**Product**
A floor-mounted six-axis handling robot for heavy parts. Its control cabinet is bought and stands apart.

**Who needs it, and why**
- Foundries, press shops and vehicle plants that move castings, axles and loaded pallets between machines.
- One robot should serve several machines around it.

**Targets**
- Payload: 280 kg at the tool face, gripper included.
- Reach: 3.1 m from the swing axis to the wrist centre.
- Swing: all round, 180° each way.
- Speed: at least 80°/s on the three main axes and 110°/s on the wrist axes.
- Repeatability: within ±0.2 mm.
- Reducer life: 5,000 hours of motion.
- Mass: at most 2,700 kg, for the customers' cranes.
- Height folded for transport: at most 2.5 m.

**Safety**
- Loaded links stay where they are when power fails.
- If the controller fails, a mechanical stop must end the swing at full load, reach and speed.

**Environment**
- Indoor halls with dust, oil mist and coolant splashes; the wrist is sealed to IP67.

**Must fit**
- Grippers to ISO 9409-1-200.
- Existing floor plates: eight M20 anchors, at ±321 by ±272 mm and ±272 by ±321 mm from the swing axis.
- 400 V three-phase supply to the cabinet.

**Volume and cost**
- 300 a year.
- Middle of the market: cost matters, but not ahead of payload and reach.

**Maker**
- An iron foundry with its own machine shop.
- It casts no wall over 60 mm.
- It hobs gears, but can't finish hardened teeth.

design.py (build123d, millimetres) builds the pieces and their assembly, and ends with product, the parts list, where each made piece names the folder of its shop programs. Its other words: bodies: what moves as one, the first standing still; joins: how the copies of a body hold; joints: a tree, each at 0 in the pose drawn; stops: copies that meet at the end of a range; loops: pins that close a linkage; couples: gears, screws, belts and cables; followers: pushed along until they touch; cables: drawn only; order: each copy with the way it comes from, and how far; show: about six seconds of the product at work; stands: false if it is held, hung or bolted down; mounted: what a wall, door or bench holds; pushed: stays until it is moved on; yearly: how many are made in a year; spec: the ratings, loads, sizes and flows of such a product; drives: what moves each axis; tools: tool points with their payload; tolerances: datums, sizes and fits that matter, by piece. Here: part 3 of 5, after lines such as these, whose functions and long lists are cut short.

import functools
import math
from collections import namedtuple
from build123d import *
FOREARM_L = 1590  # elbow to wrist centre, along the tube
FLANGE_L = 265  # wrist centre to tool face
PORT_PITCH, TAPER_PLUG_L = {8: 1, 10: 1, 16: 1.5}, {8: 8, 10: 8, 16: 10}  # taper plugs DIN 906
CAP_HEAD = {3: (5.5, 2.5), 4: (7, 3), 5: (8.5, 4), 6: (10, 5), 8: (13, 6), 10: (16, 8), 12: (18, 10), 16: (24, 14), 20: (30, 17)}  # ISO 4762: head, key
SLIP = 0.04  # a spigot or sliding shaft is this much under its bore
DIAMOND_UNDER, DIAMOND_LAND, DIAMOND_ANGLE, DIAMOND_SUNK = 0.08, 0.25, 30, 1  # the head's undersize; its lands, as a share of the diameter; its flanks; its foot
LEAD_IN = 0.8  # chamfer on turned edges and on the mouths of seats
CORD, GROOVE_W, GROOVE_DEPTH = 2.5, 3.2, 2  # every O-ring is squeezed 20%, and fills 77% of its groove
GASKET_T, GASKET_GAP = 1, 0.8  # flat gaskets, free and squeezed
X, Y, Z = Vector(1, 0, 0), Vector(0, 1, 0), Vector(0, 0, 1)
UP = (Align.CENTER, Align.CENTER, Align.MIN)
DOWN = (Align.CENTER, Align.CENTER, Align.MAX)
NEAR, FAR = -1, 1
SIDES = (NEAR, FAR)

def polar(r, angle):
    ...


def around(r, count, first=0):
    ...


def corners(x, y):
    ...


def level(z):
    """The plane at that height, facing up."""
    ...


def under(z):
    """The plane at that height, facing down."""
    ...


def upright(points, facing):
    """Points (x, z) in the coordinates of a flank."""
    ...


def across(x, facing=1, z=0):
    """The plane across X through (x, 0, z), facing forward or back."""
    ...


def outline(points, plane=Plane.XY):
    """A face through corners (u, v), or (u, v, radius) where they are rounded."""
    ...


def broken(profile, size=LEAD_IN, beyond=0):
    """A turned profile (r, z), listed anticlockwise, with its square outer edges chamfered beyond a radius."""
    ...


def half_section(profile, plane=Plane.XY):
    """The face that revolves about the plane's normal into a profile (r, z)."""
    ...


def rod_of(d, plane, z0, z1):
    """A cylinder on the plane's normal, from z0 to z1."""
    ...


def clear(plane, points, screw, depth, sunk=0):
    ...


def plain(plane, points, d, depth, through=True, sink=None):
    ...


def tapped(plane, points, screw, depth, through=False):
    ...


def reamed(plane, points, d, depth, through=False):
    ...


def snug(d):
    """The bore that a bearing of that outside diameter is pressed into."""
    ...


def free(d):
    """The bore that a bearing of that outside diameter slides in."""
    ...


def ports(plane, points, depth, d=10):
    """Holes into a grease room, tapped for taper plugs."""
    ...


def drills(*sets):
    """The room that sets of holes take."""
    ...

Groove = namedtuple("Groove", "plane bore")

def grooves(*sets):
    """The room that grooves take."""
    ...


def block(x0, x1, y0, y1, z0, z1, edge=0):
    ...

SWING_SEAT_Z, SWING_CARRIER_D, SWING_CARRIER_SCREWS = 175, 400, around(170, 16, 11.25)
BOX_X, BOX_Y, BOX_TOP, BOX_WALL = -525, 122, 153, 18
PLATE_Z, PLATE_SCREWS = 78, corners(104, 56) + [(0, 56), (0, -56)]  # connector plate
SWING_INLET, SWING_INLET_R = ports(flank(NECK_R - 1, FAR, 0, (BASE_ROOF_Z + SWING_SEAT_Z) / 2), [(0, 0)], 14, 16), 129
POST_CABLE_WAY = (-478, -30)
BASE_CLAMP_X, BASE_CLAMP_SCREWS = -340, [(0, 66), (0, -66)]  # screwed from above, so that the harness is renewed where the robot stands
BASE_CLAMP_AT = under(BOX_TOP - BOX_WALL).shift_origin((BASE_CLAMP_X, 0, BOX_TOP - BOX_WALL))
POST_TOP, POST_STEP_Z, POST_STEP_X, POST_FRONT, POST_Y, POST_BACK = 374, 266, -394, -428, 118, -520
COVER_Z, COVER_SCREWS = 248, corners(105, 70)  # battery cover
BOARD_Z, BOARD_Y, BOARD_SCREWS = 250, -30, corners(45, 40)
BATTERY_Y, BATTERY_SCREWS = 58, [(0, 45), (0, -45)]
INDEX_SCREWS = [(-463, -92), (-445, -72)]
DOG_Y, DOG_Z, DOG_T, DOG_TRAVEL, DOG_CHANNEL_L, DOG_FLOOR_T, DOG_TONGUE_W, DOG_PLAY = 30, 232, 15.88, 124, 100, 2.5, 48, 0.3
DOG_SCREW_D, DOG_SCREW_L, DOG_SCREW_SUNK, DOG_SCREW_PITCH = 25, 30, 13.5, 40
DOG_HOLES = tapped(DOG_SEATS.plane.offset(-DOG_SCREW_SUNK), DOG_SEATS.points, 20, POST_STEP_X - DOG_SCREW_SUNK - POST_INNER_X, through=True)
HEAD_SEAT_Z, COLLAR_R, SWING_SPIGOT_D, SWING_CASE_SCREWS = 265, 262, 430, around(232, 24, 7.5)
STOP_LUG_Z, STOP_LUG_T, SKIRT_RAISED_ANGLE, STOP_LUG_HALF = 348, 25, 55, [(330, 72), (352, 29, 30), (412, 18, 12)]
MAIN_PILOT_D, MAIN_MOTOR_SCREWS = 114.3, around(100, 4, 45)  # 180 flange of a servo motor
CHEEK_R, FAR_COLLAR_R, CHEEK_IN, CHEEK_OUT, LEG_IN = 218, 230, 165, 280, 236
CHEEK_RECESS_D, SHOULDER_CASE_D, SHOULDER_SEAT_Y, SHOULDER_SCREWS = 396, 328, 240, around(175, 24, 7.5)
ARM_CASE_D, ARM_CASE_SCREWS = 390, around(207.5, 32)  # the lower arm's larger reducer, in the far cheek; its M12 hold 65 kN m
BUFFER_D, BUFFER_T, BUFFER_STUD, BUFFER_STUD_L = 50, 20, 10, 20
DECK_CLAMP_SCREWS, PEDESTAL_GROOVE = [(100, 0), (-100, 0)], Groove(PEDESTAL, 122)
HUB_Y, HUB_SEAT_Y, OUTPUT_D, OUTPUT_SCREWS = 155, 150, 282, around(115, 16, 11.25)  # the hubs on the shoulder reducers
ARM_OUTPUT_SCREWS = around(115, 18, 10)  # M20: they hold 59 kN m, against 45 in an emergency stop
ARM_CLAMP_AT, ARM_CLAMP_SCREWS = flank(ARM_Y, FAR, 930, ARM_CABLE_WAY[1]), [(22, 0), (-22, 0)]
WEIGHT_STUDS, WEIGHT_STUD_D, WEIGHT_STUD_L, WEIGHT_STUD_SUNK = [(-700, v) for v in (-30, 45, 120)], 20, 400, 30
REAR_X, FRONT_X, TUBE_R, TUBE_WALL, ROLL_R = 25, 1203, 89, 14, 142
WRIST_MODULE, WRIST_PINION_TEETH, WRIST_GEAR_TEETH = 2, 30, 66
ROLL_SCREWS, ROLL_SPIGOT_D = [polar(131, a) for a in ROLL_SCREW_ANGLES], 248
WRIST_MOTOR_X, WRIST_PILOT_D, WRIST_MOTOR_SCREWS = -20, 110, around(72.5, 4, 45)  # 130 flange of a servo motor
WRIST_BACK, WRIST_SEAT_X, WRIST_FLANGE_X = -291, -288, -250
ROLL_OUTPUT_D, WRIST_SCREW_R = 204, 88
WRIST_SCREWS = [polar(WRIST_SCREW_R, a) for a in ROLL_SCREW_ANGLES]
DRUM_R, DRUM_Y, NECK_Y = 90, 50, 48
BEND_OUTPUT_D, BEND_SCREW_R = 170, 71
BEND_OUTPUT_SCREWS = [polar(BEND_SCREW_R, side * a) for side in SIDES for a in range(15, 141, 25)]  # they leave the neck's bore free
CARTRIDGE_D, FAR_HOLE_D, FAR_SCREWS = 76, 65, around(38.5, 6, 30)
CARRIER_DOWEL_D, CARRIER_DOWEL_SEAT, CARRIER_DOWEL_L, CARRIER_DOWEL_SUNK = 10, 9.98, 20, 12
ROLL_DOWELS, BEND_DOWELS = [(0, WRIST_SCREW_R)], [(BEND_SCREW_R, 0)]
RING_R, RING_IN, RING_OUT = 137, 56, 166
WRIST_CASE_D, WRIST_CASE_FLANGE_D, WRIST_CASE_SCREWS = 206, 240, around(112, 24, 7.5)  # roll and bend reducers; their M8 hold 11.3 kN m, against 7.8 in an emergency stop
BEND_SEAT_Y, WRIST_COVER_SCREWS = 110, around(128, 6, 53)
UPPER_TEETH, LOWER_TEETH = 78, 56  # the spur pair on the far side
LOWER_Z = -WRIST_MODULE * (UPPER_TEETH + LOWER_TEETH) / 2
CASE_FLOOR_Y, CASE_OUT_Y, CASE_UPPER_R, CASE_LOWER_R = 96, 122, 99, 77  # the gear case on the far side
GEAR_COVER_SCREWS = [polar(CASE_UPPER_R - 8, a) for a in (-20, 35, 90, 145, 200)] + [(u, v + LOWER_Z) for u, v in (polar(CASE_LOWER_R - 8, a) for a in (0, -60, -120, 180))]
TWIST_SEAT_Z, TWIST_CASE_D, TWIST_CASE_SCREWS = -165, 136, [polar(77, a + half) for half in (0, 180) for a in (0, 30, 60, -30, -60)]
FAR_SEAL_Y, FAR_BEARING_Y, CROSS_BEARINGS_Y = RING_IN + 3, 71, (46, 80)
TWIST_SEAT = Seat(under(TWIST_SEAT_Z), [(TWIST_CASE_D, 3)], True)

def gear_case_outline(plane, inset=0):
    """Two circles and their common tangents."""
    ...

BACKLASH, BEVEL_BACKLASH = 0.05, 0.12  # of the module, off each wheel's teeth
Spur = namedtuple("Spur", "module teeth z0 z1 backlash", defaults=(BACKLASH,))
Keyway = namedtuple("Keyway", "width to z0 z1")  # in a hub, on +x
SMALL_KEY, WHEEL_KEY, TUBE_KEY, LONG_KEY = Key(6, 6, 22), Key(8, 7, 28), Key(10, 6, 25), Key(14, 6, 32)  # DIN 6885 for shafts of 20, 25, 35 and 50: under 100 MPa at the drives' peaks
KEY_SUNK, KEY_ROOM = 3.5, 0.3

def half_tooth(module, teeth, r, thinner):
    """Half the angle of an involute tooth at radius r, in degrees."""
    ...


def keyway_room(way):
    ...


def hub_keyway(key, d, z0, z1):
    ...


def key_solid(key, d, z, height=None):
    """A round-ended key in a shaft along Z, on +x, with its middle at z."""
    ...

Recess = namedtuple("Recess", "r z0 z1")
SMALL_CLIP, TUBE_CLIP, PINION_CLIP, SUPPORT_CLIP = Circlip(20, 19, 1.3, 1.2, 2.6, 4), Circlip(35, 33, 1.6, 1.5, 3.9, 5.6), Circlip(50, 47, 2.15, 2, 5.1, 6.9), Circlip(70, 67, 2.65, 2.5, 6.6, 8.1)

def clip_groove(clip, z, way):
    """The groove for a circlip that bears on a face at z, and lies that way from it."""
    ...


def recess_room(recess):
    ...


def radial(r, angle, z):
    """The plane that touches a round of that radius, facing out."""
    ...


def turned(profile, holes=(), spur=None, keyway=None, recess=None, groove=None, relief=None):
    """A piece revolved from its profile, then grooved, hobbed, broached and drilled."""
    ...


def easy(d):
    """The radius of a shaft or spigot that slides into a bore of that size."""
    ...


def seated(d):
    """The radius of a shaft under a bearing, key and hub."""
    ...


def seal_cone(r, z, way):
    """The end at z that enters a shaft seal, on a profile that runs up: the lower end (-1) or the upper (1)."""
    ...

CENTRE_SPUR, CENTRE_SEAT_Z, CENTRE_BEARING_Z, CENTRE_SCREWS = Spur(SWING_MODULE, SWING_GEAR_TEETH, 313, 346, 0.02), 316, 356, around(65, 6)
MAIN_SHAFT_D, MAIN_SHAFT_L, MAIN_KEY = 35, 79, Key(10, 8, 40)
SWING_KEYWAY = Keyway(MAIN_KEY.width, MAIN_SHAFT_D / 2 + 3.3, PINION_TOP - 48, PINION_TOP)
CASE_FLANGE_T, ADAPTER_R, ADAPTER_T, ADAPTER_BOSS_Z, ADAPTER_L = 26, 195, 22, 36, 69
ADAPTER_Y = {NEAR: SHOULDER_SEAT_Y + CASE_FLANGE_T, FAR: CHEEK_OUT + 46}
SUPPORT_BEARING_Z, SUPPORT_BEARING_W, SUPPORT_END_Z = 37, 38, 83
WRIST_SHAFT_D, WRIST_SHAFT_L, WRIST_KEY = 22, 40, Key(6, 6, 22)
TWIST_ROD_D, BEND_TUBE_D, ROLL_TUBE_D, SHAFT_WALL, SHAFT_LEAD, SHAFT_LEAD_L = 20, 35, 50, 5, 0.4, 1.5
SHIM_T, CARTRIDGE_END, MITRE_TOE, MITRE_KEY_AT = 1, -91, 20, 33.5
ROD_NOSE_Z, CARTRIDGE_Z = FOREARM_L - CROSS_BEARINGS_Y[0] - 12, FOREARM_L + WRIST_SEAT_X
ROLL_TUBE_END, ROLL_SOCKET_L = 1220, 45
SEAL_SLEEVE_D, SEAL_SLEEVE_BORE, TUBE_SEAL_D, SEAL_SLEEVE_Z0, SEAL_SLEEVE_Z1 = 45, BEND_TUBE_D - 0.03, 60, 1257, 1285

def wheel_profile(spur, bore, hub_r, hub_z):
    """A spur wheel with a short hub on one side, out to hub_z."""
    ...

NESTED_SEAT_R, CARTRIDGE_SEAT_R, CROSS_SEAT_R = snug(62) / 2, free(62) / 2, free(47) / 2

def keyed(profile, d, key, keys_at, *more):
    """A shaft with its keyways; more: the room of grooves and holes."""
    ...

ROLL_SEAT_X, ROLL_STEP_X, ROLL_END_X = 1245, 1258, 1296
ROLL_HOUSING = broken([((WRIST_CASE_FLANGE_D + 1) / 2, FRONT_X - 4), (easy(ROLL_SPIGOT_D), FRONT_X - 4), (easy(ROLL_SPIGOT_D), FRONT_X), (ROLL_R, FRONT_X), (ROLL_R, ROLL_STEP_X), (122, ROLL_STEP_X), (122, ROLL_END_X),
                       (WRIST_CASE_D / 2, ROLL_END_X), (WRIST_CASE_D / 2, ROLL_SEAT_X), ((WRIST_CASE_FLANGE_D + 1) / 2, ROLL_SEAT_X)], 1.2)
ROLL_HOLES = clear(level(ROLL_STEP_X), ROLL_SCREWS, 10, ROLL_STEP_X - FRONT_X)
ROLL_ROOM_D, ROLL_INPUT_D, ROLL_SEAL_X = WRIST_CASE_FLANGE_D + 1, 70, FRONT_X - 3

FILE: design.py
SEAL_PLATE = broken([(38, FRONT_X - 7.9), (ROLL_SPIGOT_D / 2 - 0.2, FRONT_X - 7.9), (ROLL_SPIGOT_D / 2 - 0.2, FRONT_X - 4), (ROLL_ROOM_D / 2 - 0.05, FRONT_X - 4), (ROLL_ROOM_D / 2 - 0.05, FRONT_X + 8),
                     (45, FRONT_X + 8), (45, ROLL_SEAL_X), (38, ROLL_SEAL_X)])
SEAL_PLATE_GROOVE = Recess(ROLL_ROOM_D / 2 - GROOVE_DEPTH, FRONT_X + 1, FRONT_X + 1 + GROOVE_W)
ROLL_PORTS = [ports(radial(ROLL_R, angle, FRONT_X + 15), [(0, 0)], ROLL_R - ROLL_ROOM_D / 2) for angle in (90, 270)]
ROLL_HOUSING_HOLES = [ROLL_HOLES, *ROLL_PORTS, tapped(under(ROLL_SEAT_X), WRIST_CASE_SCREWS, 8, 18)]


def make_seal_plate():
    return turned(SEAL_PLATE, recess=SEAL_PLATE_GROOVE)


def make_roll_housing():
    return turned(ROLL_HOUSING, ROLL_HOUSING_HOLES)


# ---------------------------------------------------------------- inside the wrist
BEVEL_CARTRIDGE = broken([(CARTRIDGE_SEAT_R, WRIST_SEAT_X), (easy(100), WRIST_SEAT_X), (easy(100), WRIST_SEAT_X + 8), (seated(CARTRIDGE_D), WRIST_SEAT_X + 8), (seated(CARTRIDGE_D), WRIST_SEAT_X + 42), (37, WRIST_SEAT_X + 45), (37, CARTRIDGE_END),
                          (CARTRIDGE_SEAT_R, CARTRIDGE_END), (CARTRIDGE_SEAT_R, CARTRIDGE_END - 14), (28, CARTRIDGE_END - 14), (28, WRIST_SEAT_X + 14), (CARTRIDGE_SEAT_R, WRIST_SEAT_X + 14)])  # two bearings 6007
FAR_SPIGOT_Y = 40
INNER_Y, OUTER_Y = CROSS_BEARINGS_Y[0] + 14, CROSS_BEARINGS_Y[1] + 14
FAR_CARTRIDGE = broken([(CROSS_SEAT_R, FAR_SPIGOT_Y), (easy(FAR_HOLE_D), FAR_SPIGOT_Y), (easy(FAR_HOLE_D), DRUM_Y), *seal_cone(seated(100), DRUM_Y, -1), (seated(100), FAR_BEARING_Y + 13), (53.5, FAR_BEARING_Y + 13), (53.5, OUTER_Y),
                        (CROSS_SEAT_R, OUTER_Y), (CROSS_SEAT_R, CROSS_BEARINGS_Y[1]), (20.5, CROSS_BEARINGS_Y[1]), (20.5, INNER_Y), (CROSS_SEAT_R, INNER_Y)])  # two bearings 6204
FAR_HOLES = clear(level(OUTER_Y), FAR_SCREWS, 6, OUTER_Y - DRUM_Y, sunk=10)
UPPER_SPUR, LOWER_SPUR = (Spur(WRIST_MODULE, teeth, CASE_FLOOR_Y + 3.5, CASE_OUT_Y - 4.5) for teeth in (UPPER_TEETH, LOWER_TEETH))
CROSS_D, CROSS_KEYS_AT, CROSS_END_Y = 20, (MITRE_KEY_AT, OUTER_Y + 11.5), UPPER_SPUR.z1 + 3
CIRCLIP_GROOVE = clip_groove(SMALL_CLIP, UPPER_SPUR.z1, 1)
CROSS_SHAFT = broken([(0, MITRE_TOE), (seated(CROSS_D), MITRE_TOE), (seated(CROSS_D), INNER_Y), (13, INNER_Y), (13, CROSS_BEARINGS_Y[1]), (seated(CROSS_D), CROSS_BEARINGS_Y[1]), (seated(CROSS_D), CROSS_END_Y), (0, CROSS_END_Y)], 0.5)
UPPER_GEAR, LOWER_GEAR = (wheel_profile(spur, CROSS_D, 14.5, OUTER_Y) for spur in (UPPER_SPUR, LOWER_SPUR))
CROSS_KEYWAY = hub_keyway(SMALL_KEY, CROSS_D, OUTER_Y, UPPER_SPUR.z1)


def make_bevel_cartridge():
    return turned(BEVEL_CARTRIDGE)


def make_far_cartridge():
    return turned(FAR_CARTRIDGE, [FAR_HOLES])


def make_cross_shaft():
    return keyed(CROSS_SHAFT, CROSS_D, SMALL_KEY, CROSS_KEYS_AT, recess_room(CIRCLIP_GROOVE))


def make_upper_gear():
    return turned(UPPER_GEAR, spur=UPPER_SPUR, keyway=CROSS_KEYWAY)


def make_lower_gear():
    return turned(LOWER_GEAR, spur=LOWER_SPUR, keyway=CROSS_KEYWAY)


# ---------------------------------------------------------------- wrist cover, guard ring and tool flange
COVER_T, DOME_Z, COVER_SPIGOT_R = 10, 29, (WRIST_CASE_FLANGE_D + 0.8) / 2
WRIST_COVER = broken([(0, DOME_Z - 10), (86, DOME_Z - 10), (96, 2), (114, 2), (114, -4), (COVER_SPIGOT_R, -4), (COVER_SPIGOT_R, 0), (RING_R, 0), (RING_R, COVER_T, 3), (106, COVER_T, 5),
                      (95, DOME_Z, 9), (19, DOME_Z), (16, DOME_Z + 4), (0, DOME_Z + 4)])
WRIST_COVER_HOLES = clear(level(COVER_T), WRIST_COVER_SCREWS, 6, COVER_T, sunk=6)
WRIST_COVER_PORT = ports(level(DOME_Z + 4), [(0, 0)], 14)
WRIST_COVER_JACK = tapped(level(COVER_T), [(0, 128)], 8, COVER_T, through=True)  # a screw in it lifts the cover off
TWIST_FLANGE_R, TWIST_FLANGE_T, TWIST_CASE_L, TWIST_OUTPUT_D, TWIST_OUTPUT_L = 87, 15, 55, 112, 64
GUARD_BORE_R = TWIST_CASE_D / 2 + 0.05
GUARD_POCKETS = plain(under(TWIST_FLANGE_T + 0.5), TWIST_CASE_SCREWS, 30, 14, through=False)  # for the heads of the reducer's screws
GUARD_RING = broken([(GUARD_BORE_R, TWIST_FLANGE_T + 0.5), (TWIST_FLANGE_R, TWIST_FLANGE_T + 0.5), (TWIST_FLANGE_R, TWIST_CASE_L + 4.5), (57, TWIST_CASE_L + 4.5), (57, TWIST_CASE_L), (GUARD_BORE_R, TWIST_CASE_L)])
# Two set screws hold the ring, which comes off to free the reducer's screws.
GUARD_HOLES = [tapped(radial(TWIST_FLANGE_R, angle, 40), [(0, 0)], 6, TWIST_FLANGE_R - GUARD_BORE_R, through=True) for angle in (200, 320)]
# Tool face: ISO 9409-1-200, with ten M12
TOOL_R, TOOL_T, TOOL_HUB_R, TOOL_RECESS_D, TOOL_RECESS, TOOL_PCD, TOOL_SCREWS = 125, 15, 86, 125, 8, 200, around(42, 8, 22.5)
TOOL_SEAT_Z = FLANGE_L + TWIST_SEAT_Z - TWIST_OUTPUT_L
TOOL_FLANGE = broken([(0, TOOL_RECESS), (TOOL_RECESS_D / 2, TOOL_RECESS), (TOOL_RECESS_D / 2, 0), (TOOL_R, 0), (TOOL_R, TOOL_T), (TOOL_HUB_R, TOOL_T), (TOOL_HUB_R, TOOL_SEAT_Z + 3),
                      (TWIST_OUTPUT_D / 2, TOOL_SEAT_Z + 3), (TWIST_OUTPUT_D / 2, TOOL_SEAT_Z), (0, TOOL_SEAT_Z)], 1)
TOOL_HOLES = clear(under(TOOL_RECESS), TOOL_SCREWS, 12, TOOL_SEAT_Z - TOOL_RECESS, sunk=13)
TOOL_DOWEL_HOLE = reamed(level(TOOL_SEAT_Z), [(25, 0)], 8, 10)  # clocks the flange on its reducer
TOOL_PIN_SHANK_D = TOOL_DOWEL_HOLE.d + 0.025  # r6, of its diamond pin
TOOL_FLANGE_HOLES = [TOOL_HOLES, TOOL_DOWEL_HOLE, tapped(under(0), [polar(TOOL_PCD / 2, a) for a in range(0, 360, 30) if a % 180], 12, TOOL_T, through=True),
                     reamed(under(0), [(TOOL_PCD / 2, 0)], 12, TOOL_T, through=True), reamed(under(0), [(-TOOL_PCD / 2, 0)], 10, TOOL_T, through=True)]


def make_wrist_cover():
    return turned(WRIST_COVER, [WRIST_COVER_HOLES, WRIST_COVER_PORT, WRIST_COVER_JACK])


def make_guard_ring():
    return turned(GUARD_RING, [*GUARD_HOLES, GUARD_POCKETS])


def make_tool_flange():
    return turned(TOOL_FLANGE, TOOL_FLANGE_HOLES)


# ---------------------------------------------------------------- sheet pieces and the board
PLATE_T, LID_T, BOARD_T = 6.35, 1.9, 1.6
SOCKETS_AT, SOCKET_CUT, SOCKET_SCREWS = [(-42, 0), (42, 0)], (35, 82), corners(16, 51.5)  # two upright housings of size 16 B, power and encoders, with 27 between their levers
CONNECTOR_HOLES = clear(level(PLATE_T), PLATE_SCREWS, 6, PLATE_T)
SOCKET_THREADS = tapped(level(PLATE_T), [(u + x, v + y) for u, v in SOCKETS_AT for x, y in SOCKET_SCREWS], 4, PLATE_T, through=True)
LID_HOLES = clear(level(LID_T), COVER_SCREWS, 5, LID_T)
INDEX_HOLES = clear(level(PLATE_T), INDEX_SCREWS, 10, PLATE_T)
GEAR_COVER_HOLES = clear(level(PLATE_T), upright(GEAR_COVER_SCREWS, FAR), 6, PLATE_T)
GEAR_COVER_PORT = ports(level(PLATE_T), [(0, 60)], PLATE_T, 8)
WRIST_GASKET_HOLES, GEAR_GASKET_HOLES = (clear(level(GASKET_T), holes.points, 6, GASKET_T) for holes in (WRIST_COVER_HOLES, GEAR_COVER_HOLES))
BOARD_SIZE, STANDOFF_L, BOARD_PLUG_L = (102, 92), 10, 12
ENCODER_SOCKETS, TRUNK_SOCKET, BATTERY_SOCKET = [(u, v) for v in (34, -12) for u in (-24, 0, 24)], (0, 11), (-42, 11)  # on the board


def connector_plate_face():
    with BuildSketch() as face:
        RectangleRounded(230, 134, 8)
        with Locations(SOCKETS_AT):
            RectangleRounded(*SOCKET_CUT, 3, mode=Mode.SUBTRACT)
    return face.sketch.face()


def battery_cover_face():
    return outline([(x, y, 6) for x, y in corners(114, 79)])


def index_plate_face():
    return outline([(-478, -108, 6), (-400, -108, 20), (-342, -96, 4), (-342, -78, 4), (-420, -58, 20), (-478, -58, 6)])


DOG_SLOT_L, DOG_SLOT_W = DOG_SCREW_PITCH + DOG_TRAVEL + DOG_SCREW_D, DOG_SCREW_D + 2 * DOG_PLAY


def stop_dog_face():
    """It stands on the box, which keeps it from tipping; its tongue reaches up beside the lug."""
    end, foot, back = DOG_SLOT_L / 2 + DOG_CHANNEL_L + 16, BOX_TOP + DOG_PLAY - DOG_Z, POST_STEP_Z - DOG_Z
    tip = STOP_LUG_Z - DOG_Z
    tongue = [(DOG_TONGUE_W / 2 + 80, back, 20), (DOG_TONGUE_W / 2, tip - STOP_LUG_T - 8, 8), (DOG_TONGUE_W / 2, tip, 2)]
    with BuildSketch() as face:
        add(outline([(-end, back, 10), (-end, foot, 10), (end, foot, 10), (end, back, 10), *((side * u - DOG_Y, *rest) for side in (FAR, NEAR) for u, *rest in tongue[::side])]))
        SlotOverall(DOG_SLOT_L, DOG_SLOT_W, mode=Mode.SUBTRACT)
    return face.sketch.face()


def gear_cover_face(inset=0):
    return gear_case_outline(Plane.XY, inset).rotate(Axis.Z, 180)


def gear_gasket_face():
    return Face(gear_cover_face().outer_wire(), [gear_cover_face(16).outer_wire()])


def wrist_gasket_face():
    return Face(Wire.make_circle(RING_R), [Wire.make_circle(WRIST_CASE_FLANGE_D / 2 + 1)])


def plate_of(face, thickness, *holes):
    with BuildPart() as plate:
        extrude(face, thickness, dir=Z)
        if holes:
            add(drills(*holes), mode=Mode.SUBTRACT)
    return plate.part


def make_stop_dog():
    with BuildPart() as dog:
        extrude(stop_dog_face(), DOG_T, dir=Z)
        with BuildSketch(level(DOG_FLOOR_T)):
            SlotOverall(DOG_SLOT_L + 2 * DOG_CHANNEL_L, DOG_SLOT_W)
        extrude(amount=DOG_T, mode=Mode.SUBTRACT)
    return dog.part


def make_connector_plate():
    return plate_of(connector_plate_face(), PLATE_T, CONNECTOR_HOLES, SOCKET_THREADS)


def make_battery_cover():
    return plate_of(battery_cover_face(), LID_T, LID_HOLES)


def make_index_plate():
    return plate_of(index_plate_face(), PLATE_T, INDEX_HOLES)


def make_gear_cover():
    return plate_of(gear_cover_face(), PLATE_T, GEAR_COVER_HOLES, GEAR_COVER_PORT)


def make_gear_gasket():
    return plate_of(gear_gasket_face(), GASKET_T, GEAR_GASKET_HOLES)


def make_wrist_gasket():
    return plate_of(wrist_gasket_face(), GASKET_T, WRIST_GASKET_HOLES)


def make_encoder_board():
    """Gives the six encoders 5 V and, on a pin of its own, the battery, which they watch."""
    return plate_of(outline([(x, y) for x, y in corners(BOARD_SIZE[0] / 2, BOARD_SIZE[1] / 2)]), BOARD_T, plain(level(BOARD_T), BOARD_SCREWS, 3.2, BOARD_T))


# ---------------------------------------------------------------- bought: screws and small parts
def hex_socket(plane, flats, depth):
    return Solid.extrude(outline(around(flats / math.sqrt(3), 6), plane), plane.z_dir * -depth)


@functools.cache
def make_cap_screw(d, length):
    wide, flats = CAP_HEAD[d]
    with BuildPart() as screw:
        revolve(half_section([(0, -length), (d / 2 - 0.4, -length), (d / 2, 0.4 - length), (d / 2, 0), (wide / 2, 0), (wide / 2, 0.9 * d), (wide / 2 - 0.09 * d, d), (0, d)]), Axis.Z)
        add(hex_socket(level(d), flats, 0.55 * d), mode=Mode.SUBTRACT)
    return screw.part


@functools.cache
def make_set_screw(d, length):
    with BuildPart() as screw:
        revolve(half_section([(0, -length), (d / 2 - 0.6, -length), (d / 2, 0.6 - length), (d / 2, 0), (0, 0)]), Axis.Z)
        add(hex_socket(level(0), d / 2, 0.9 * d), mode=Mode.SUBTRACT)
    return screw.part


def make_washer(bore, outside, thickness):
    return turned([(bore / 2, 0), (outside / 2, 0), (outside / 2, thickness), (bore / 2, thickness)])


def make_button_screw():
    """ISO 7380, M5 x 10."""
    with BuildPart() as screw:
        revolve(half_section([(0, -10), (1.9, -10), (2.5, -9.4), (2.5, 0), (4.75, 0), (4.75, 0.4), (4.1, 1.6, 3), (1.9, 2.75), (0, 2.75)]), Axis.Z)
        add(hex_socket(level(2.75), 3, 2), mode=Mode.SUBTRACT)
    return screw.part


def make_dowel(d, length, *thread):
    return turned(broken([(0, 0), (d / 2, 0), (d / 2, length), (0, length)], d / 10), thread)


def make_diamond_pin(d, length, shank_d, sunk, undersize=DIAMOND_UNDER):
    """It stands on z = 0, and is pressed in as far as `sunk`. The head has its two lands on y, and is relieved along x."""
    r, foot, land, slope = (d - undersize) / 2, sunk - DIAMOND_SUNK, DIAMOND_LAND * d, math.tan(math.radians(DIAMOND_ANGLE))
    waist = land / 2 + slope * math.sqrt(r ** 2 - land ** 2 / 4)
    with BuildPart() as pin:
        revolve(half_section(broken([(0, 0), (shank_d / 2, 0), (shank_d / 2, foot), (r, foot), (r, length), (0, length)], d / 10)), Axis.Z)
        with BuildSketch(level(foot)):
            Circle(d)
            add(outline([(waist, 0), (0, waist / slope), (-waist, 0), (0, -waist / slope)]), mode=Mode.SUBTRACT)
        extrude(amount=length - foot, mode=Mode.SUBTRACT)
    return pin.part


@functools.cache
def make_taper_plug(d):
    """DIN 906: it sits flush, and seals in its thread. The taper of 1:16 is drawn straight"""
    with BuildPart() as plug:
        revolve(half_section(broken([(0, -TAPER_PLUG_L[d]), (d / 2, -TAPER_PLUG_L[d]), (d / 2, 0), (0, 0)], 0.6)), Axis.Z)
        add(hex_socket(level(0), d / 2, 4), mode=Mode.SUBTRACT)
    return plug.part


@functools.cache
def make_o_ring(bore):
    with BuildPart() as ring:
        Torus((bore + CORD) / 2, CORD / 2)
    return ring.part


def make_circlip(clip):
    """As it sits in its groove."""
    r, lug = clip.groove / 2, clip.lug
    gap, eye = 0.9 * lug, math.degrees(math.asin(0.95 * lug / (r + lug / 2)))
    with BuildPart() as ring:
        with BuildSketch():
            with Locations((0, 0.2 * clip.back)):
                Circle(r + 0.8 * clip.back)
            with Locations((0, -0.6 * r)):
                Rectangle(gap + 2 * lug, r + lug, align=(Align.CENTER, Align.MAX))
            Circle(r + lug, mode=Mode.INTERSECT)
            Circle(r, mode=Mode.SUBTRACT)
            Rectangle(gap, r + 2 * lug, align=(Align.CENTER, Align.MAX), mode=Mode.SUBTRACT)
            with Locations([polar(r + lug / 2, side * eye - 90) for side in SIDES]):
                Circle(min(lug / 4, 1.25), mode=Mode.SUBTRACT)
        extrude(amount=clip.thickness)
    return ring.part


def make_weight_stud():
    return turned(broken([(0, 0), (WEIGHT_STUD_D / 2, 0), (WEIGHT_STUD_D / 2, WEIGHT_STUD_L), (0, WEIGHT_STUD_L)], 1.5))


def make_weight_nut():
    """ISO 4032."""
    flat_r, height = 15, 18
    with BuildPart() as nut:
        with BuildSketch():
            RegularPolygon(flat_r, 6, major_radius=False)
            Circle(WEIGHT_STUD_D / 2, mode=Mode.SUBTRACT)
        extrude(amount=height)
        revolve(half_section([(0, 0), (flat_r - 0.5, 0), (flat_r + 3, 2), (flat_r + 3, height - 2), (flat_r - 0.5, height), (0, height)]), Axis.Z, mode=Mode.INTERSECT)
    return nut.part


DOG_THREAD_L = 27


def make_dog_screw():
    """ISO 7379; its shoulder stands on z = 0."""
    r, shoulder, top = DOG_HOLES.d / 2, easy(DOG_SCREW_D), DOG_SCREW_L + 16
    with BuildPart() as screw:
        revolve(half_section(broken([(0, -DOG_THREAD_L), (r, -DOG_THREAD_L), (r, 0), (shoulder, 0), (shoulder, DOG_SCREW_L), (18, DOG_SCREW_L), (18, top), (0, top)], 0.5)), Axis.Z)
        add(hex_socket(level(top), 12, 9), mode=Mode.SUBTRACT)
    return screw.part


def make_key(key):
    """Lies on x = 0, and along z."""
    with BuildPart() as piece:
        add(key_solid(key, 2 * KEY_SUNK, 0))
    return piece.part


Standoff = namedtuple("Standoff", "d flats length stud depth")
BOARD_STANDOFF, DECK_STANDOFF = Standoff(3, 5.5, STANDOFF_L, 6, 7), Standoff(10, 17, 100, 16, 20)


def make_standoff(size):
    with BuildPart() as standoff:
        extrude(outline(around(size.flats / math.sqrt(3), 6)), size.length)
        Cylinder(size.d / 2, size.stud, align=DOWN)
        add(rod_of(size.d, level(size.length), -size.depth, 0), mode=Mode.SUBTRACT)
    return standoff.part


def make_stop_pad():
    return turned([(0, -BUFFER_STUD_L), (BUFFER_STUD / 2, -BUFFER_STUD_L), (BUFFER_STUD / 2, 0), (BUFFER_D / 2, 0), (BUFFER_D / 2, BUFFER_T, 3), (0, BUFFER_T)])


def make_grommet(d, bore, length):
    """Lines a hole that cables pass.."""
    return turned([(bore / 2, -length), (d / 2 + 0.2, -length, 1), (d / 2 + 0.2, 0), (d / 2 + 6, 0), (d / 2 + 6, 5, 2), (bore / 2, 5, 2)])


# Each cable has its own place (u, v) in the split clamps: six for power, then six for the encoders.
MAIN_CABLE_D, WRIST_CABLE_D, ENCODER_CABLE_D, LANE, TIER = 16, 12, 7, 15, 6
CABLE_DS = 3 * [MAIN_CABLE_D] + 3 * [WRIST_CABLE_D] + 6 * [ENCODER_CABLE_D]
WRIST_LANES = [(LANE * k, tier) for tier in (TIER, -TIER) for k in (-1, 1, 0)]
SLEEVE_LANES = [(12, -27), (-12, -27), (0, 28), *WRIST_LANES[:3], (-30, -14), (30, -14), (22, 24), *WRIST_LANES[3:]]
TUNNEL_LANES = list(zip([-y for x, y in SLEEVE_LANES[:6]] + [POST_CABLE_WAY[1] - 4 - u / 3 for u, v in ENCODER_SOCKETS], (62, 42, 42, 38, 66, 52, 77, 93, 85, 101, 117, 109)))
CLAMP_FOOT_T, CLAMP_HEIGHT = 6, 30
DECK_CLAMP_HOLES, ARM_CLAMP_HOLES = (clear(level(CLAMP_FOOT_T), points, d, CLAMP_FOOT_T) for points, d in ((DECK_CLAMP_SCREWS, DECK_STANDOFF.d), (ARM_CLAMP_SCREWS, 6)))
BASE_CLAMP_THREADS = tapped(under(0), BASE_CLAMP_SCREWS, 6, 14, through=True)


def clamp_of(blocks, plane, lanes, diameters, holes):
    with BuildPart() as clamp:
        add(blocks)
        add(drills(holes, *(plain(plane, [lane], d, 60) for lane, d in zip(lanes, diameters))), mode=Mode.SUBTRACT)
    return clamp.part


def make_base_clamp():
    """Hangs from the tunnel's roof."""
    roof = BASE_CLAMP_AT.origin.Z
    return clamp_of([block(-12, 12, -76, 76, 0, BASE_CLAMP_THREADS.depth), block(-12, 12, -54, 54, 0, roof - 26)], across(30), [(-y, roof - z) for y, z in TUNNEL_LANES], CABLE_DS, BASE_CLAMP_THREADS)


def make_deck_clamp():
    """Stands well above the sleeve, and turns the cables with the head."""
    return clamp_of([block(-112, 112, -14, 14, 0, CLAMP_FOOT_T), block(-86, 86, -14, 14, 0, 20), rod_of(2 * 46, Plane.XY, 0, 20)], level(40), SLEEVE_LANES, CABLE_DS, DECK_CLAMP_HOLES)


def make_harness_clamp():
    """Holds the wrist's six cables."""
    return clamp_of([block(-30, 30, -12, 12, 0, CLAMP_FOOT_T), block(-12, 12, -26, 26, 0, CLAMP_HEIGHT + 17)], across(30), [(u, CLAMP_HEIGHT + v) for u, v in WRIST_LANES], CABLE_DS[3:6] + CABLE_DS[9:], ARM_CLAMP_HOLES)


TERMINAL_T, BARREL_D, BARREL_END = 1, 5.6, 18.4


def make_ring_terminal():
    barrel = across(0, 1, BARREL_D / 2)
    with BuildPart() as terminal:
        with BuildSketch():
            Circle(6)
            Rectangle(12.8, 4.8, align=(Align.MIN, Align.CENTER))
            Circle(3.2, mode=Mode.SUBTRACT)
        extrude(amount=TERMINAL_T)
        add(rod_of(BARREL_D, barrel, 12.2, BARREL_END))
        add(rod_of(BARREL_D - 2 * TERMINAL_T, barrel, 13, BARREL_END), mode=Mode.SUBTRACT)
    return terminal.part


BATTERY_HOLES = clear(level(3), BATTERY_SCREWS, 4, 3)


def make_battery():
    with BuildPart() as pack:
        add([block(-24, 24, -36, 36, 0, 32), block(-8, 8, -52, 52, 0, 3)])
        add(drills(BATTERY_HOLES), mode=Mode.SUBTRACT)
    return pack.part


SOCKET_HOLES = clear(level(5), SOCKET_SCREWS, 4, 5)


def make_base_socket():
    with BuildPart() as socket:
        add([block(-21.5, 21.5, -56.5, 56.5, 0, 5), block(-20, 20, -46, 46, 0, 29), block(-16.5, 16.5, -39, 39, -22, 0)])
        for side in SIDES:  # the two locking levers, closed
            with BuildSketch(Plane.XZ.offset(side * 32)):
                add(outline([(-28.5, 10), (28.5, 10), (28.5, 44, 3), (22.5, 44), (22.5, 20), (-22.5, 20), (-22.5, 44), (-28.5, 44, 3)]))
            extrude(amount=9, both=True)
        add(block(-16, 16, -41.5, 41.5, 12, 30), mode=Mode.SUBTRACT)
        add(drills(SOCKET_HOLES), mode=Mode.SUBTRACT)
    return socket.part


# ---------------------------------------------------------------- bought: bearings and seals
Ball = namedtuple("Ball", "name bore outside width grams")
CENTRE_BALL, PINION_BALL, SUPPORT_BALL = Ball("sealed thin section bearing 2RS C3", 150, 176, 13, 460), Ball("sealed ball bearing 6210-2RS C3", 50, 90, 20, 460), Ball("sealed spherical roller bearing BS2-2214-2RS", 70, 125, SUPPORT_BEARING_W, 1800)
ROLL_BALL, NESTED_BALL, ROD_BALL = Ball("sealed ball bearing 61914-2RS C3", 70, 100, 16, 340), Ball("sealed ball bearing 6007-2RS C3", 35, 62, 14, 155), Ball("sealed ball bearing 6004-2RS C3", 20, 42, 12, 69)
CARTRIDGE_BALL, CROSS_BALL, FAR_BALL = NESTED_BALL, Ball("ball bearing 6204 C3", 20, 47, 14, 106), Ball("thin section bearing C3", 100, 125, 13, 310)


@functools.cache
def make_ring(ball, inner):
    """A bearing's inner ring with its rolling elements, or its outer ring."""
    section, middle = (ball.outside - ball.bore) / 2, (ball.outside + ball.bore) / 4
    r0, r1 = (ball.bore / 2, ball.bore / 2 + 0.3 * section) if inner else (ball.outside / 2 - 0.3 * section, ball.outside / 2)
    with BuildPart() as ring:
        revolve(half_section(broken([(r0, 0), (r1, 0), (r1, ball.width), (r0, ball.width)], 0.3)), Axis.Z)
        with Locations((0, 0, ball.width / 2)):
            Torus(middle, 0.29 * section + (0 if inner else 0.04), mode=Mode.ADD if inner else Mode.SUBTRACT)
    return ring.part


@functools.cache
def make_cup(taper):
    slope = math.tan(math.radians(taper.angle))
    return turned([(0.06 - taper.apex * slope, 0), (taper.outside / 2, 0, 1.5), (taper.outside / 2, taper.cup), (0.06 + (taper.cup - taper.apex) * slope, taper.cup)])


@functools.cache
def make_cone(taper):
    half = math.radians(taper.angle - taper.lean)
    slope, long = math.tan(math.radians(taper.lean) - half), 0.68 * taper.cone
    low, high = taper.width - 0.87 * taper.cone, taper.width - 0.19 * taper.cone
    r_low, r_high = (low - taper.apex) * slope + 0.3, (high - taper.apex) * slope + 0.3
    with BuildPart() as cone:
        revolve(half_section([(taper.bore / 2, taper.width - taper.cone), (r_low, taper.width - taper.cone), (r_low, low), (r_high, high), (r_high, high + 1.5), (r_high + 0.35 * taper.roller, high + 1.5),
                              (r_high + 0.35 * taper.roller, taper.width), (taper.bore / 2, taper.width, 1.5)]), Axis.Z)
        with Locations(*[Rot(0, 0, 360 * k / taper.rollers) * Pos(0, 0, taper.apex) * Rot(0, taper.lean, 0) * Pos(0, 0, taper.middle) for k in range(taper.rollers)]):
            Cone((taper.middle - long / 2) * math.tan(half), (taper.middle + long / 2) * math.tan(half), long)
    return cone.part


@functools.cache
def make_seal(d, outside, width):
    """A rotary shaft seal; its air side lies on z = 0."""
    r, h = d / 2, (outside - d) / 2
    case = [(0.93, 0), (1, 0.1), (1, 0.9), (0.93, 1), (0.76, 1), (0.72, 0.28)]
    lip = [(0.32, 0.28), (0.36, 0.88), (0.23, 0.95), (0, 0.72), (0.2, 0.28), (0.22, 0)]
    return turned([(r + a * h, b * width) for a, b in case] + [(r + a * width, b * width) for a, b in lip])


# ---------------------------------------------------------------- bought: straight bevel gears, apex at the origin.
# dish: the radius and floor of a recess in the toe. The pinion's holds the twist rod's front bearing, and the wheel's clears the mitre gear.
# Over each keyway the rim is 6 or more, 1.5 tooth depths. At the twist's peak the first mitres carry 31 N m, 1220 N on a tooth.
Bevel = namedtuple("Bevel", "module teeth mate face bore hub_r back key screw_z dish", defaults=(None,))
BEND_PINION_BEVEL = Bevel(2.5, 28, 42, 14, BEND_TUBE_D, 27, -CARTRIDGE_END - SHIM_T, TUBE_KEY, 76, (snug(ROD_BALL.outside) / 2, FOREARM_L - ROD_NOSE_Z))
BEND_WHEEL_BEVEL = Bevel(2.5, 42, 28, 14, 25, 22, 64, WHEEL_KEY, 43.5, (35, 34))
MITRE = Bevel(2.5, 24, 24, 13, CROSS_D, 18, CROSS_BEARINGS_Y[0] - SHIM_T, SMALL_KEY, 37)

def toe(bevel):
    """From the apex to the face at the teeth's small end."""
    r, far = bevel.module * bevel.teeth / 2, bevel.module * bevel.mate / 2
    return (1 - bevel.face / math.hypot(r, far)) * (far + 1.25 * bevel.module * r / math.hypot(r, far))


def hub_thread(bevel):
    """For the set screw, a quarter turn from the keyway."""
    return tapped(radial(bevel.hub_r, 90, bevel.screw_z), [(0, 0)], 5, bevel.hub_r - bevel.bore / 2, through=True)


@functools.cache
def make_bevel(bevel):
    r, far = bevel.module * bevel.teeth / 2, bevel.module * bevel.mate / 2
    cone = math.hypot(r, far)
    c, s, inner = far / cone, r / cone, 1 - bevel.face / cone
    heights = [bevel.module * k for k in (-1.25, -0.5, 0, 0.5, 1)]
    flank_points = [(r + h * c, far - h * s, half_tooth(bevel.module, bevel.teeth / c, r / c + h, BEVEL_BACKLASH) * (r / c + h) / (r + h * c)) for h in heights]
    tooth = [(radius / z, -half) for radius, z, half in flank_points] + [(radius / z, half) for radius, z, half in flank_points[::-1]]
    (root_r, root_z, _), (top_r, top_z, _) = flank_points[0], flank_points[-1]
    with BuildPart() as gear:
        loft([outline([polar(spread * z, half + 360 * k / bevel.teeth) for k in range(bevel.teeth) for spread, half in tooth], level(z)) for z in (inner * top_z - 1, root_z + 3)], ruled=True)
        revolve(half_section([(0, inner * root_z), (inner * (root_r - 0.2 * c), inner * root_z + 0.2 * s), (inner * (top_r + c), inner * (top_z - s)), (top_r + c, top_z - s), (root_r - 2 * c, root_z + 2 * s), (0, root_z + 2 * s)]), Axis.Z, mode=Mode.INTERSECT)
        add(rod_of(2 * bevel.hub_r, Plane.XY, root_z + 0.5, bevel.back))
        if bevel.dish:
            add(rod_of(2 * bevel.dish[0], Plane.XY, 0, bevel.dish[1]), mode=Mode.SUBTRACT)
        add([rod_of(bevel.bore, Plane.XY, 0, bevel.back), keyway_room(hub_keyway(bevel.key, bevel.bore, 0, bevel.back)), *drills(hub_thread(bevel))], mode=Mode.SUBTRACT)
    return gear.part


# ---------------------------------------------------------------- bought: cycloidal reducers, each as case, carrier and input.
RUN = 0.3  # between the parts of a unit that turn on each other


def races(r, places):
    """The two rows of a reducer's main bearing, as steps on a profile that runs up at radius r."""
    return [point for z0, z1 in places for point in ((r, z0), (r + 4, z0), (r + 4, z1), (r, z1))]


def raceways(r, places):
    return races(r + RUN, [(z0 - 0.05, z1 + 0.05) for z0, z1 in places])[::-1]


SWING_ROWS, SHOULDER_ROWS, WRIST_ROWS, TWIST_ROWS = [(32, 48), (96, 112)], [(18, 32), (86, 100)], [(-21, -11), (18, 28)], [(3, 11), (41, 49)]
SWING_FLANGE_Z = HEAD_SEAT_Z - SWING_SEAT_Z
SWING_CASE_HOLES = clear(under(SWING_FLANGE_Z - 50), SWING_CASE_SCREWS, 12, 50)
SWING_CARRIER_THREADS = tapped(under(0), SWING_CARRIER_SCREWS, 16, 36)
SWING_GALLERY_R, SWING_GALLERY_Z = SWING_INLET_R + 6, 6  # from this recess the grease rises through the bores of the three crankshafts
SWING_CRANK_BORES = plain(under(SWING_GALLERY_Z), around(110, 3, 90), 40, 112)
SWING_INPUT_THREADS = tapped(level(CENTRE_SEAT_Z - SWING_SEAT_Z), CENTRE_SCREWS, 8, 20, through=True)
SHOULDER_FLANGE_Z = SHOULDER_SEAT_Y - HUB_SEAT_Y
SHOULDER_CARRIER_HOLES = clear(level(106), OUTPUT_SCREWS, 16, 106, sunk=16)
ARM_ROWS, ARM_BEARING_R, ARM_FLANGE_Z, ARM_FLANGE_T, ARM_CASE_L = [(20, 38), (116, 134)], 165, CHEEK_OUT - HUB_SEAT_Y, 24, ADAPTER_Y[FAR] - HUB_SEAT_Y
ARM_CASE_HOLES = clear(level(ARM_FLANGE_Z + ARM_FLANGE_T), ARM_CASE_SCREWS, 12, ARM_FLANGE_T)
ARM_CASE_THREADS = tapped(level(ARM_CASE_L), SHOULDER_SCREWS, 12, 22)
ARM_CARRIER_HOLES = clear(level(ARM_CASE_L - 10), ARM_OUTPUT_SCREWS, 20, ARM_CASE_L - 10, sunk=ARM_CASE_L - 100)
BEND_INPUT_ROWS, TWIST_INPUT_ROWS, TUBE_SEAL_Z = [(-15, -3), (26, 38)], [(20, 28), (42, 50)], 23
WRIST_CASE_HOLES = clear(under(-20), WRIST_CASE_SCREWS, 8, 20)
ROLL_OUTPUT_Z, BEND_OUTPUT_Z = FOREARM_L + WRIST_SEAT_X - ROLL_SEAT_X, BEND_SEAT_Y - DRUM_Y + 3
ROLL_CARRIER_THREADS = tapped(level(ROLL_OUTPUT_Z), WRIST_SCREWS, 10, 22, through=True)
BEND_CARRIER_HOLES = clear(under(-29), BEND_OUTPUT_SCREWS, 12, BEND_OUTPUT_Z + 29, sunk=12)
ROLL_DOWEL_HOLES, BEND_DOWEL_HOLES = (reamed(level(z), points, free(CARRIER_DOWEL_D), CARRIER_DOWEL_L - CARRIER_DOWEL_SUNK + 1) for z, points in ((ROLL_OUTPUT_Z, ROLL_DOWELS), (BEND_OUTPUT_Z, BEND_DOWELS)))
TWIST_CASE_HOLES = clear(level(TWIST_FLANGE_T), TWIST_CASE_SCREWS, 8, TWIST_FLANGE_T)
TWIST_CARRIER_THREADS = tapped(level(TWIST_OUTPUT_L), TOOL_SCREWS, 12, 22)
INPUT_GEAR_L, INPUT_SCREW_Z = 126, 109  # from the motor's flange
SWING_CARRIER_GROOVE, SWING_CASE_GROOVE, SHOULDER_GROOVE = Groove(under(0), 280), Groove(level(SWING_FLANGE_Z), 440), Groove(level(SHOULDER_FLANGE_Z + CASE_FLANGE_T), 315)
ARM_GROOVE = Groove(level(ARM_CASE_L), SHOULDER_GROOVE.bore)
HUB_INNER_GROOVE, HUB_OUTER_GROOVE = Groove(under(0), 180), Groove(under(0), 265)  # on either side of the shoulder carriers' screw holes, which open into the grease
ROLL_GROOVE, BEND_GROOVE, TWIST_GROOVE = Groove(level(ROLL_OUTPUT_Z), 130), Groove(level(BEND_OUTPUT_Z), 160), Groove(under(0.05 - TWIST_SEAT.steps[0][1]), 122)
WRIST_CASE_RING_Z = 12
WRIST_CASE_GROOVE = Recess(WRIST_CASE_D / 2 - GROOVE_DEPTH, WRIST_CASE_RING_Z - GROOVE_W / 2, WRIST_CASE_RING_Z + GROOVE_W / 2)


def nose(r, z, way):
    """A spigot's end at z with its lead-in, on a profile that runs up: the lower end (-1) or the upper (1)."""
    return [(r, z - way * LEAD_IN), (r - LEAD_IN, z)][::way]


def make_swing_case():
    r, z = SWING_CARRIER_D / 2, SWING_FLANGE_Z
    return turned([(r + RUN, 25), (r + 12, 25), (r + 12, z - 50), (250, z - 50), (250, z), (easy(SWING_SPIGOT_D), z), *nose(easy(SWING_SPIGOT_D), 120, 1), (r + RUN, 120), *raceways(r, SWING_ROWS)], [SWING_CASE_HOLES], groove=SWING_CASE_GROOVE)


def make_swing_carrier():
    r = SWING_CARRIER_D / 2
    return turned([(65 + RUN, SWING_GALLERY_Z), (SWING_GALLERY_R, SWING_GALLERY_Z), (SWING_GALLERY_R, 0), *nose(easy(2 * r), 0, -1), *races(r - SLIP / 2, SWING_ROWS), (easy(2 * r), 118), (65 + RUN, 118),
                   *raceways(65, [(80, 100)])], [SWING_CARRIER_THREADS, SWING_CRANK_BORES], groove=SWING_CARRIER_GROOVE)


def make_swing_input():
    top = CENTRE_SEAT_Z - SWING_SEAT_Z
    return turned([(53, 60), (65, 60), *races(65, [(80, 100)]), (65, top - 20), (easy(160), top - 20), *nose(easy(160), top, 1), (53, top)], [SWING_INPUT_THREADS])


def make_shoulder_case():
    r, z = OUTPUT_D / 2, SHOULDER_FLANGE_Z
    top = z + CASE_FLANGE_T
    return turned([(r + RUN, 12), *nose(easy(SHOULDER_CASE_D), 12, -1), (easy(SHOULDER_CASE_D), z), (185, z), (185, top), (150, top), (150, top - 9), (r + RUN, top - 9), *raceways(r, SHOULDER_ROWS)],
                  [clear(level(top), SHOULDER_SCREWS, 12, CASE_FLANGE_T)], groove=SHOULDER_GROOVE)


def hub_carrier(profile, holes):
    """A shoulder reducer's carrier, with two O-ring grooves in the face that its hub lies on."""
    with BuildPart() as carrier:
        revolve(half_section(profile), Axis.Z)
        add(drills(holes) + grooves(HUB_INNER_GROOVE, HUB_OUTER_GROOVE), mode=Mode.SUBTRACT)
    return carrier.part


def make_shoulder_carrier():
    return hub_carrier([(70, 0), *nose(easy(OUTPUT_D), 0, -1), *races(easy(OUTPUT_D), SHOULDER_ROWS), (easy(OUTPUT_D), 106), (30 + RUN, 106), (30 + RUN, 24), (0, 24), (0, 12), (70, 12)], SHOULDER_CARRIER_HOLES)


def make_arm_case():
    r, outside, neck, z, top = ARM_BEARING_R, ARM_CASE_D / 2, OUTPUT_D / 2 + RUN, ARM_FLANGE_Z, ARM_CASE_L
    return turned([(r + RUN, 12), (outside - 5, 12), (outside - 5, z - 68), (easy(ARM_CASE_D), z - 60), (easy(ARM_CASE_D), z), (220, z), (220, z + ARM_FLANGE_T), (outside, z + ARM_FLANGE_T), (outside, top),
                   (150, top), (150, top - 9), (neck, top - 9), (neck, top - 31), (r + RUN, top - 31), *raceways(r, ARM_ROWS)], [ARM_CASE_HOLES, ARM_CASE_THREADS], groove=ARM_GROOVE)


def make_arm_carrier():
    r, neck, top = ARM_BEARING_R, easy(OUTPUT_D), ARM_CARRIER_HOLES.depth
    return hub_carrier([(70, 0), *nose(neck, 0, -1), (neck, 12), (r, 12), *races(r, ARM_ROWS), (r, top - 22), (neck, top - 22), (neck, top), (30 + RUN, top), (30 + RUN, top - 82), (0, top - 82), (0, 12), (70, 12)], ARM_CARRIER_HOLES)


def make_shoulder_input():
    """The reducer's input gear, bored for the motor; z runs from the motor's flange."""
    return turned(broken([(MAIN_SHAFT_D / 2, 8), (30, 8), *seal_cone(30, INPUT_GEAR_L, 1), (9, INPUT_GEAR_L), (9, INPUT_SCREW_Z), (5.5, INPUT_SCREW_Z), (5.5, MAIN_SHAFT_L), (MAIN_SHAFT_D / 2, MAIN_SHAFT_L)]),
                  keyway=Keyway(MAIN_KEY.width, SWING_KEYWAY.to, 8, 60))


def make_wrist_case():
    r = BEND_OUTPUT_D / 2
    return turned([(r + RUN, -28), (WRIST_CASE_D / 2, -28), (WRIST_CASE_D / 2, -20), (WRIST_CASE_FLANGE_D / 2, -20), (WRIST_CASE_FLANGE_D / 2, 0), (easy(WRIST_CASE_D), 0), *nose(easy(WRIST_CASE_D), 33, 1), (r + RUN, 33),
                   *raceways(r, WRIST_ROWS)], [WRIST_CASE_HOLES], recess=WRIST_CASE_GROOVE)


def make_roll_carrier():
    r, z = BEND_OUTPUT_D / 2, ROLL_OUTPUT_Z
    return turned([(35 + RUN, -26), (r, -26), *races(r, WRIST_ROWS), (r, z - 22), (easy(ROLL_OUTPUT_D), z - 22), *nose(easy(ROLL_OUTPUT_D), z, 1), (35 + RUN, z), *raceways(35, [(0, 14)])], [ROLL_CARRIER_THREADS, ROLL_DOWEL_HOLES], groove=ROLL_GROOVE)


def make_roll_input():
    r, seat, z = ROLL_INPUT_D / 2, TUBE_SEAL_D / 2, ROLL_TUBE_END - ROLL_SEAT_X
    return turned([(ROLL_TUBE_D / 2, z - ROLL_SOCKET_L), *seal_cone(r, z - ROLL_SOCKET_L, -1), *races(r, [(0, 14)]), (r, 31), (seat + LEAD_IN, 31), (seat, 31 - LEAD_IN), (seat, TUBE_SEAL_Z),
                   (25, TUBE_SEAL_Z), (25, 8), (20, 3), (20, z), (ROLL_TUBE_D / 2, z)], keyway=hub_keyway(LONG_KEY, ROLL_TUBE_D, z - ROLL_SOCKET_L, z))


BEND_SHIM_Z, TWIST_APEX_Z = BEND_SEAT_Y - BEND_WHEEL_BEVEL.back - SHIM_T, TWIST_SEAT_Z - LOWER_Z
TWIST_SHIM_Z = TWIST_APEX_Z + MITRE.back + SHIM_T
BEND_INPUT_END = BEND_SEAT_Y - BEND_WHEEL_BEVEL.dish[1] + 1
BEND_KEY_Z, TWIST_KEY_Z = (BEND_SHIM_Z + SHIM_T + BEND_INPUT_END - 1) / 2, TWIST_APEX_Z + MITRE_KEY_AT
TWIST_CLIP_GROOVE = clip_groove(SMALL_CLIP, TWIST_APEX_Z + toe(MITRE), -1)  # the last mitre's hub lies in the reducer, where no key reaches a set screw


def make_bend_carrier():
    r, hub = easy(BEND_OUTPUT_D), BEND_WHEEL_BEVEL.hub_r + 1.5
    return turned([(15 + RUN, -29), (r, -29), *races(r, WRIST_ROWS), *nose(r, BEND_OUTPUT_Z, 1), (hub, BEND_OUTPUT_Z), (hub, BEND_SHIM_Z - 1), (15 + RUN, BEND_SHIM_Z - 1), *raceways(15, BEND_INPUT_ROWS)],
                  [BEND_CARRIER_HOLES, BEND_DOWEL_HOLES], groove=BEND_GROOVE)


def make_bend_input():
    r = seated(BEND_WHEEL_BEVEL.bore)
    return keyed([(0, -26), (15, -26), *races(15, BEND_INPUT_ROWS), (15, BEND_SHIM_Z), (r, BEND_SHIM_Z), *nose(r, BEND_INPUT_END, 1), (0, BEND_INPUT_END)], BEND_WHEEL_BEVEL.bore, WHEEL_KEY, [BEND_KEY_Z])


def make_twist_case():
    r, end = TWIST_OUTPUT_D / 2, TWIST_GROOVE.plane.origin.Z
    return turned([(r + RUN, end), *nose(easy(TWIST_CASE_D), end, -1), (easy(TWIST_CASE_D), 0), (TWIST_FLANGE_R, 0), (TWIST_FLANGE_R, TWIST_FLANGE_T), (TWIST_CASE_D / 2, TWIST_FLANGE_T), (TWIST_CASE_D / 2, TWIST_CASE_L),
                   (r + RUN, TWIST_CASE_L), *raceways(r, TWIST_ROWS)], [TWIST_CASE_HOLES], groove=TWIST_GROOVE)


def make_twist_carrier():
    r, hub = easy(TWIST_OUTPUT_D), MITRE.hub_r + 1.5
    return turned([(37, -2), (r, -2), *races(r, TWIST_ROWS), *nose(r, TWIST_OUTPUT_L, 1), (0, TWIST_OUTPUT_L), (0, 56), (12 + RUN, 56), *raceways(12, TWIST_INPUT_ROWS),
                   (12 + RUN, TWIST_SHIM_Z + 1), (hub, TWIST_SHIM_Z + 1), (hub, 4.5), (37, 4.5)], [TWIST_CARRIER_THREADS, reamed(level(TWIST_OUTPUT_L), TOOL_DOWEL_HOLE.points, free(TOOL_DOWEL_HOLE.d), 10)])


def make_twist_input():
    r, end = seated(MITRE.bore), TWIST_CLIP_GROOVE.z0 - 2.5
    return keyed([(0, end), *nose(r, end, -1), (r, TWIST_SHIM_Z), (12, TWIST_SHIM_Z), *races(12, TWIST_INPUT_ROWS), (12, 54), (0, 54)], MITRE.bore, SMALL_KEY, [TWIST_KEY_Z], recess_room(TWIST_CLIP_GROOVE))


# ---------------------------------------------------------------- bought: servo motors; the flange lies on z = 0, the shaft points to +z
Motor = namedtuple("Motor", "name flange flange_t pilot screws screw body cap box shaft_d shaft_l key tap newton_metres peak kg")
SHOULDER_MOTOR = Motor("AC servo motor 400 V 7.5 kW, 48 N m, wound for 4000 rpm (1.5 N m/A), 24 V brake 72 N m, absolute encoder, shaft seal", 180, 20, MAIN_PILOT_D, tuple(MAIN_MOTOR_SCREWS), 12, 258, 74, 40, MAIN_SHAFT_D, MAIN_SHAFT_L, MAIN_KEY, 10, 48, 119, 36)
SWING_MOTOR = SHOULDER_MOTOR._replace(name="AC servo motor 400 V 4.4 kW, 28 N m, wound for 4000 rpm (1.5 N m/A), 24 V brake 72 N m, absolute encoder, shaft seal", body=180, cap=66, box=18, newton_metres=28, peak=69, kg=25)
WRIST_MOTOR = Motor("AC servo motor 400 V 1.8 kW, 11.5 N m, wound for 4500 rpm (1.37 N m/A), 24 V brake 26 N m, absolute encoder, shaft seal", 130, 14, WRIST_PILOT_D, tuple(WRIST_MOTOR_SCREWS), 8, 122, 52, 0, WRIST_SHAFT_D, WRIST_SHAFT_L, WRIST_KEY, 6, 11.5, 28, 11)
POWER_THREAD, SIGNAL_THREAD, SOCKET_L, BRAKE_L = 28, 16, 12, 26
POWER_PLUG_L, SIGNAL_PLUG_L, HOOD_L = 70, 44, 150


def motor_holes(motor):
    return clear(under(-motor.flange_t), motor.screws, motor.screw, motor.flange_t)


def motor_sockets(motor):
    """The faces that the power plug and the encoder plug seat on."""
    end = -motor.body - motor.cap
    if not motor.box:
        return Plane((-20, -10, end), X, -Z), Plane((22, -10, end), X, -Z)
    return Plane((motor.flange / 2 + motor.box, 0, 42 - motor.body), Y, X), Plane((0, 0.36 * motor.flange + 6, end + 26), X, Y)


def rotor_room(motor):
    """The rotor's radius, and where its core begins and ends."""
    return 0.28 * motor.flange, -motor.body + BRAKE_L + 22, -motor.flange_t - 10


@functools.cache
def make_motor_frame(motor):
    w, end, (core_r, core_back, core_front) = motor.flange, -motor.body - motor.cap, rotor_room(motor)
    power, signal = motor_sockets(motor)
    with BuildPart() as frame:
        with BuildSketch():
            RectangleRounded(w, w, 0.09 * w)
        extrude(amount=-motor.flange_t)
        Cylinder(easy(motor.pilot), 4, align=UP)
        with BuildSketch(level(-motor.flange_t)):  # the stator's housing, fluted at the corners for the screws
            Rectangle(w - 6, w - 6)
            with Locations(corners(0.45 * w, 0.45 * w)):
                RectangleRounded(0.27 * w, 0.27 * w, 0.07 * w, mode=Mode.SUBTRACT)
        extrude(amount=motor.flange_t - motor.body)
        with BuildSketch(level(-motor.body)):  # the encoder's cap stands on a step, between cooling fins
            SlotOverall(0.68 * w, 0.48 * w)
        extrude(amount=-motor.cap)
        fillet(frame.faces().sort_by(Axis.Z)[0].edges(), 0.025 * w)
        add(block(-0.36 * w, 0.36 * w, -0.3 * w, 0.3 * w, -motor.body - 0.4 * motor.cap, 10 - motor.body, 8))
        with BuildSketch(level(-motor.body)):
            with GridLocations(0.055 * w, 0, 11, 1):
                Rectangle(0.028 * w, 0.72 * w)
        extrude(amount=-0.55 * motor.cap)
        with BuildSketch(level(-motor.body)):  # heads of the tie bolts
            with Locations(corners(0.42 * w, 0.24 * w)):
                Circle(0.032 * w)
        extrude(amount=-7)
        if motor.box:
            add([block(w / 2 - 20, w / 2 + motor.box, -42, 42, 6 - motor.body, 78 - motor.body, 5), rod_of(30, signal, -0.18 * w, 0)])
        add([rod_of(POWER_THREAD, power, -1, SOCKET_L), rod_of(SIGNAL_THREAD, signal, -1, SOCKET_L)])
        # the rooms for rotor, brake and encoder
        revolve(half_section([(0, end + 12), (0.2 * w, end + 12), (0.2 * w, -motor.body), (10.05, -motor.body), (10.05, 6 - motor.body), (0.34 * w, 6 - motor.body), (0.34 * w, 6 - motor.body + BRAKE_L),
                              (10.05, 6 - motor.body + BRAKE_L), (10.05, core_back - 0.1), (core_r + 0.8, core_back - 0.1), (core_r + 0.8, core_front + 0.1), (motor.shaft_d / 2 + 0.05, core_front + 0.1), (motor.shaft_d / 2 + 0.05, 5), (0, 5)]), Axis.Z, mode=Mode.SUBTRACT)
        add(drills(motor_holes(motor)), mode=Mode.SUBTRACT)
    return frame.part


def shaft_thread(motor):
    return tapped(level(motor.shaft_l), [(0, 0)], motor.tap, 2 * motor.tap + 4)
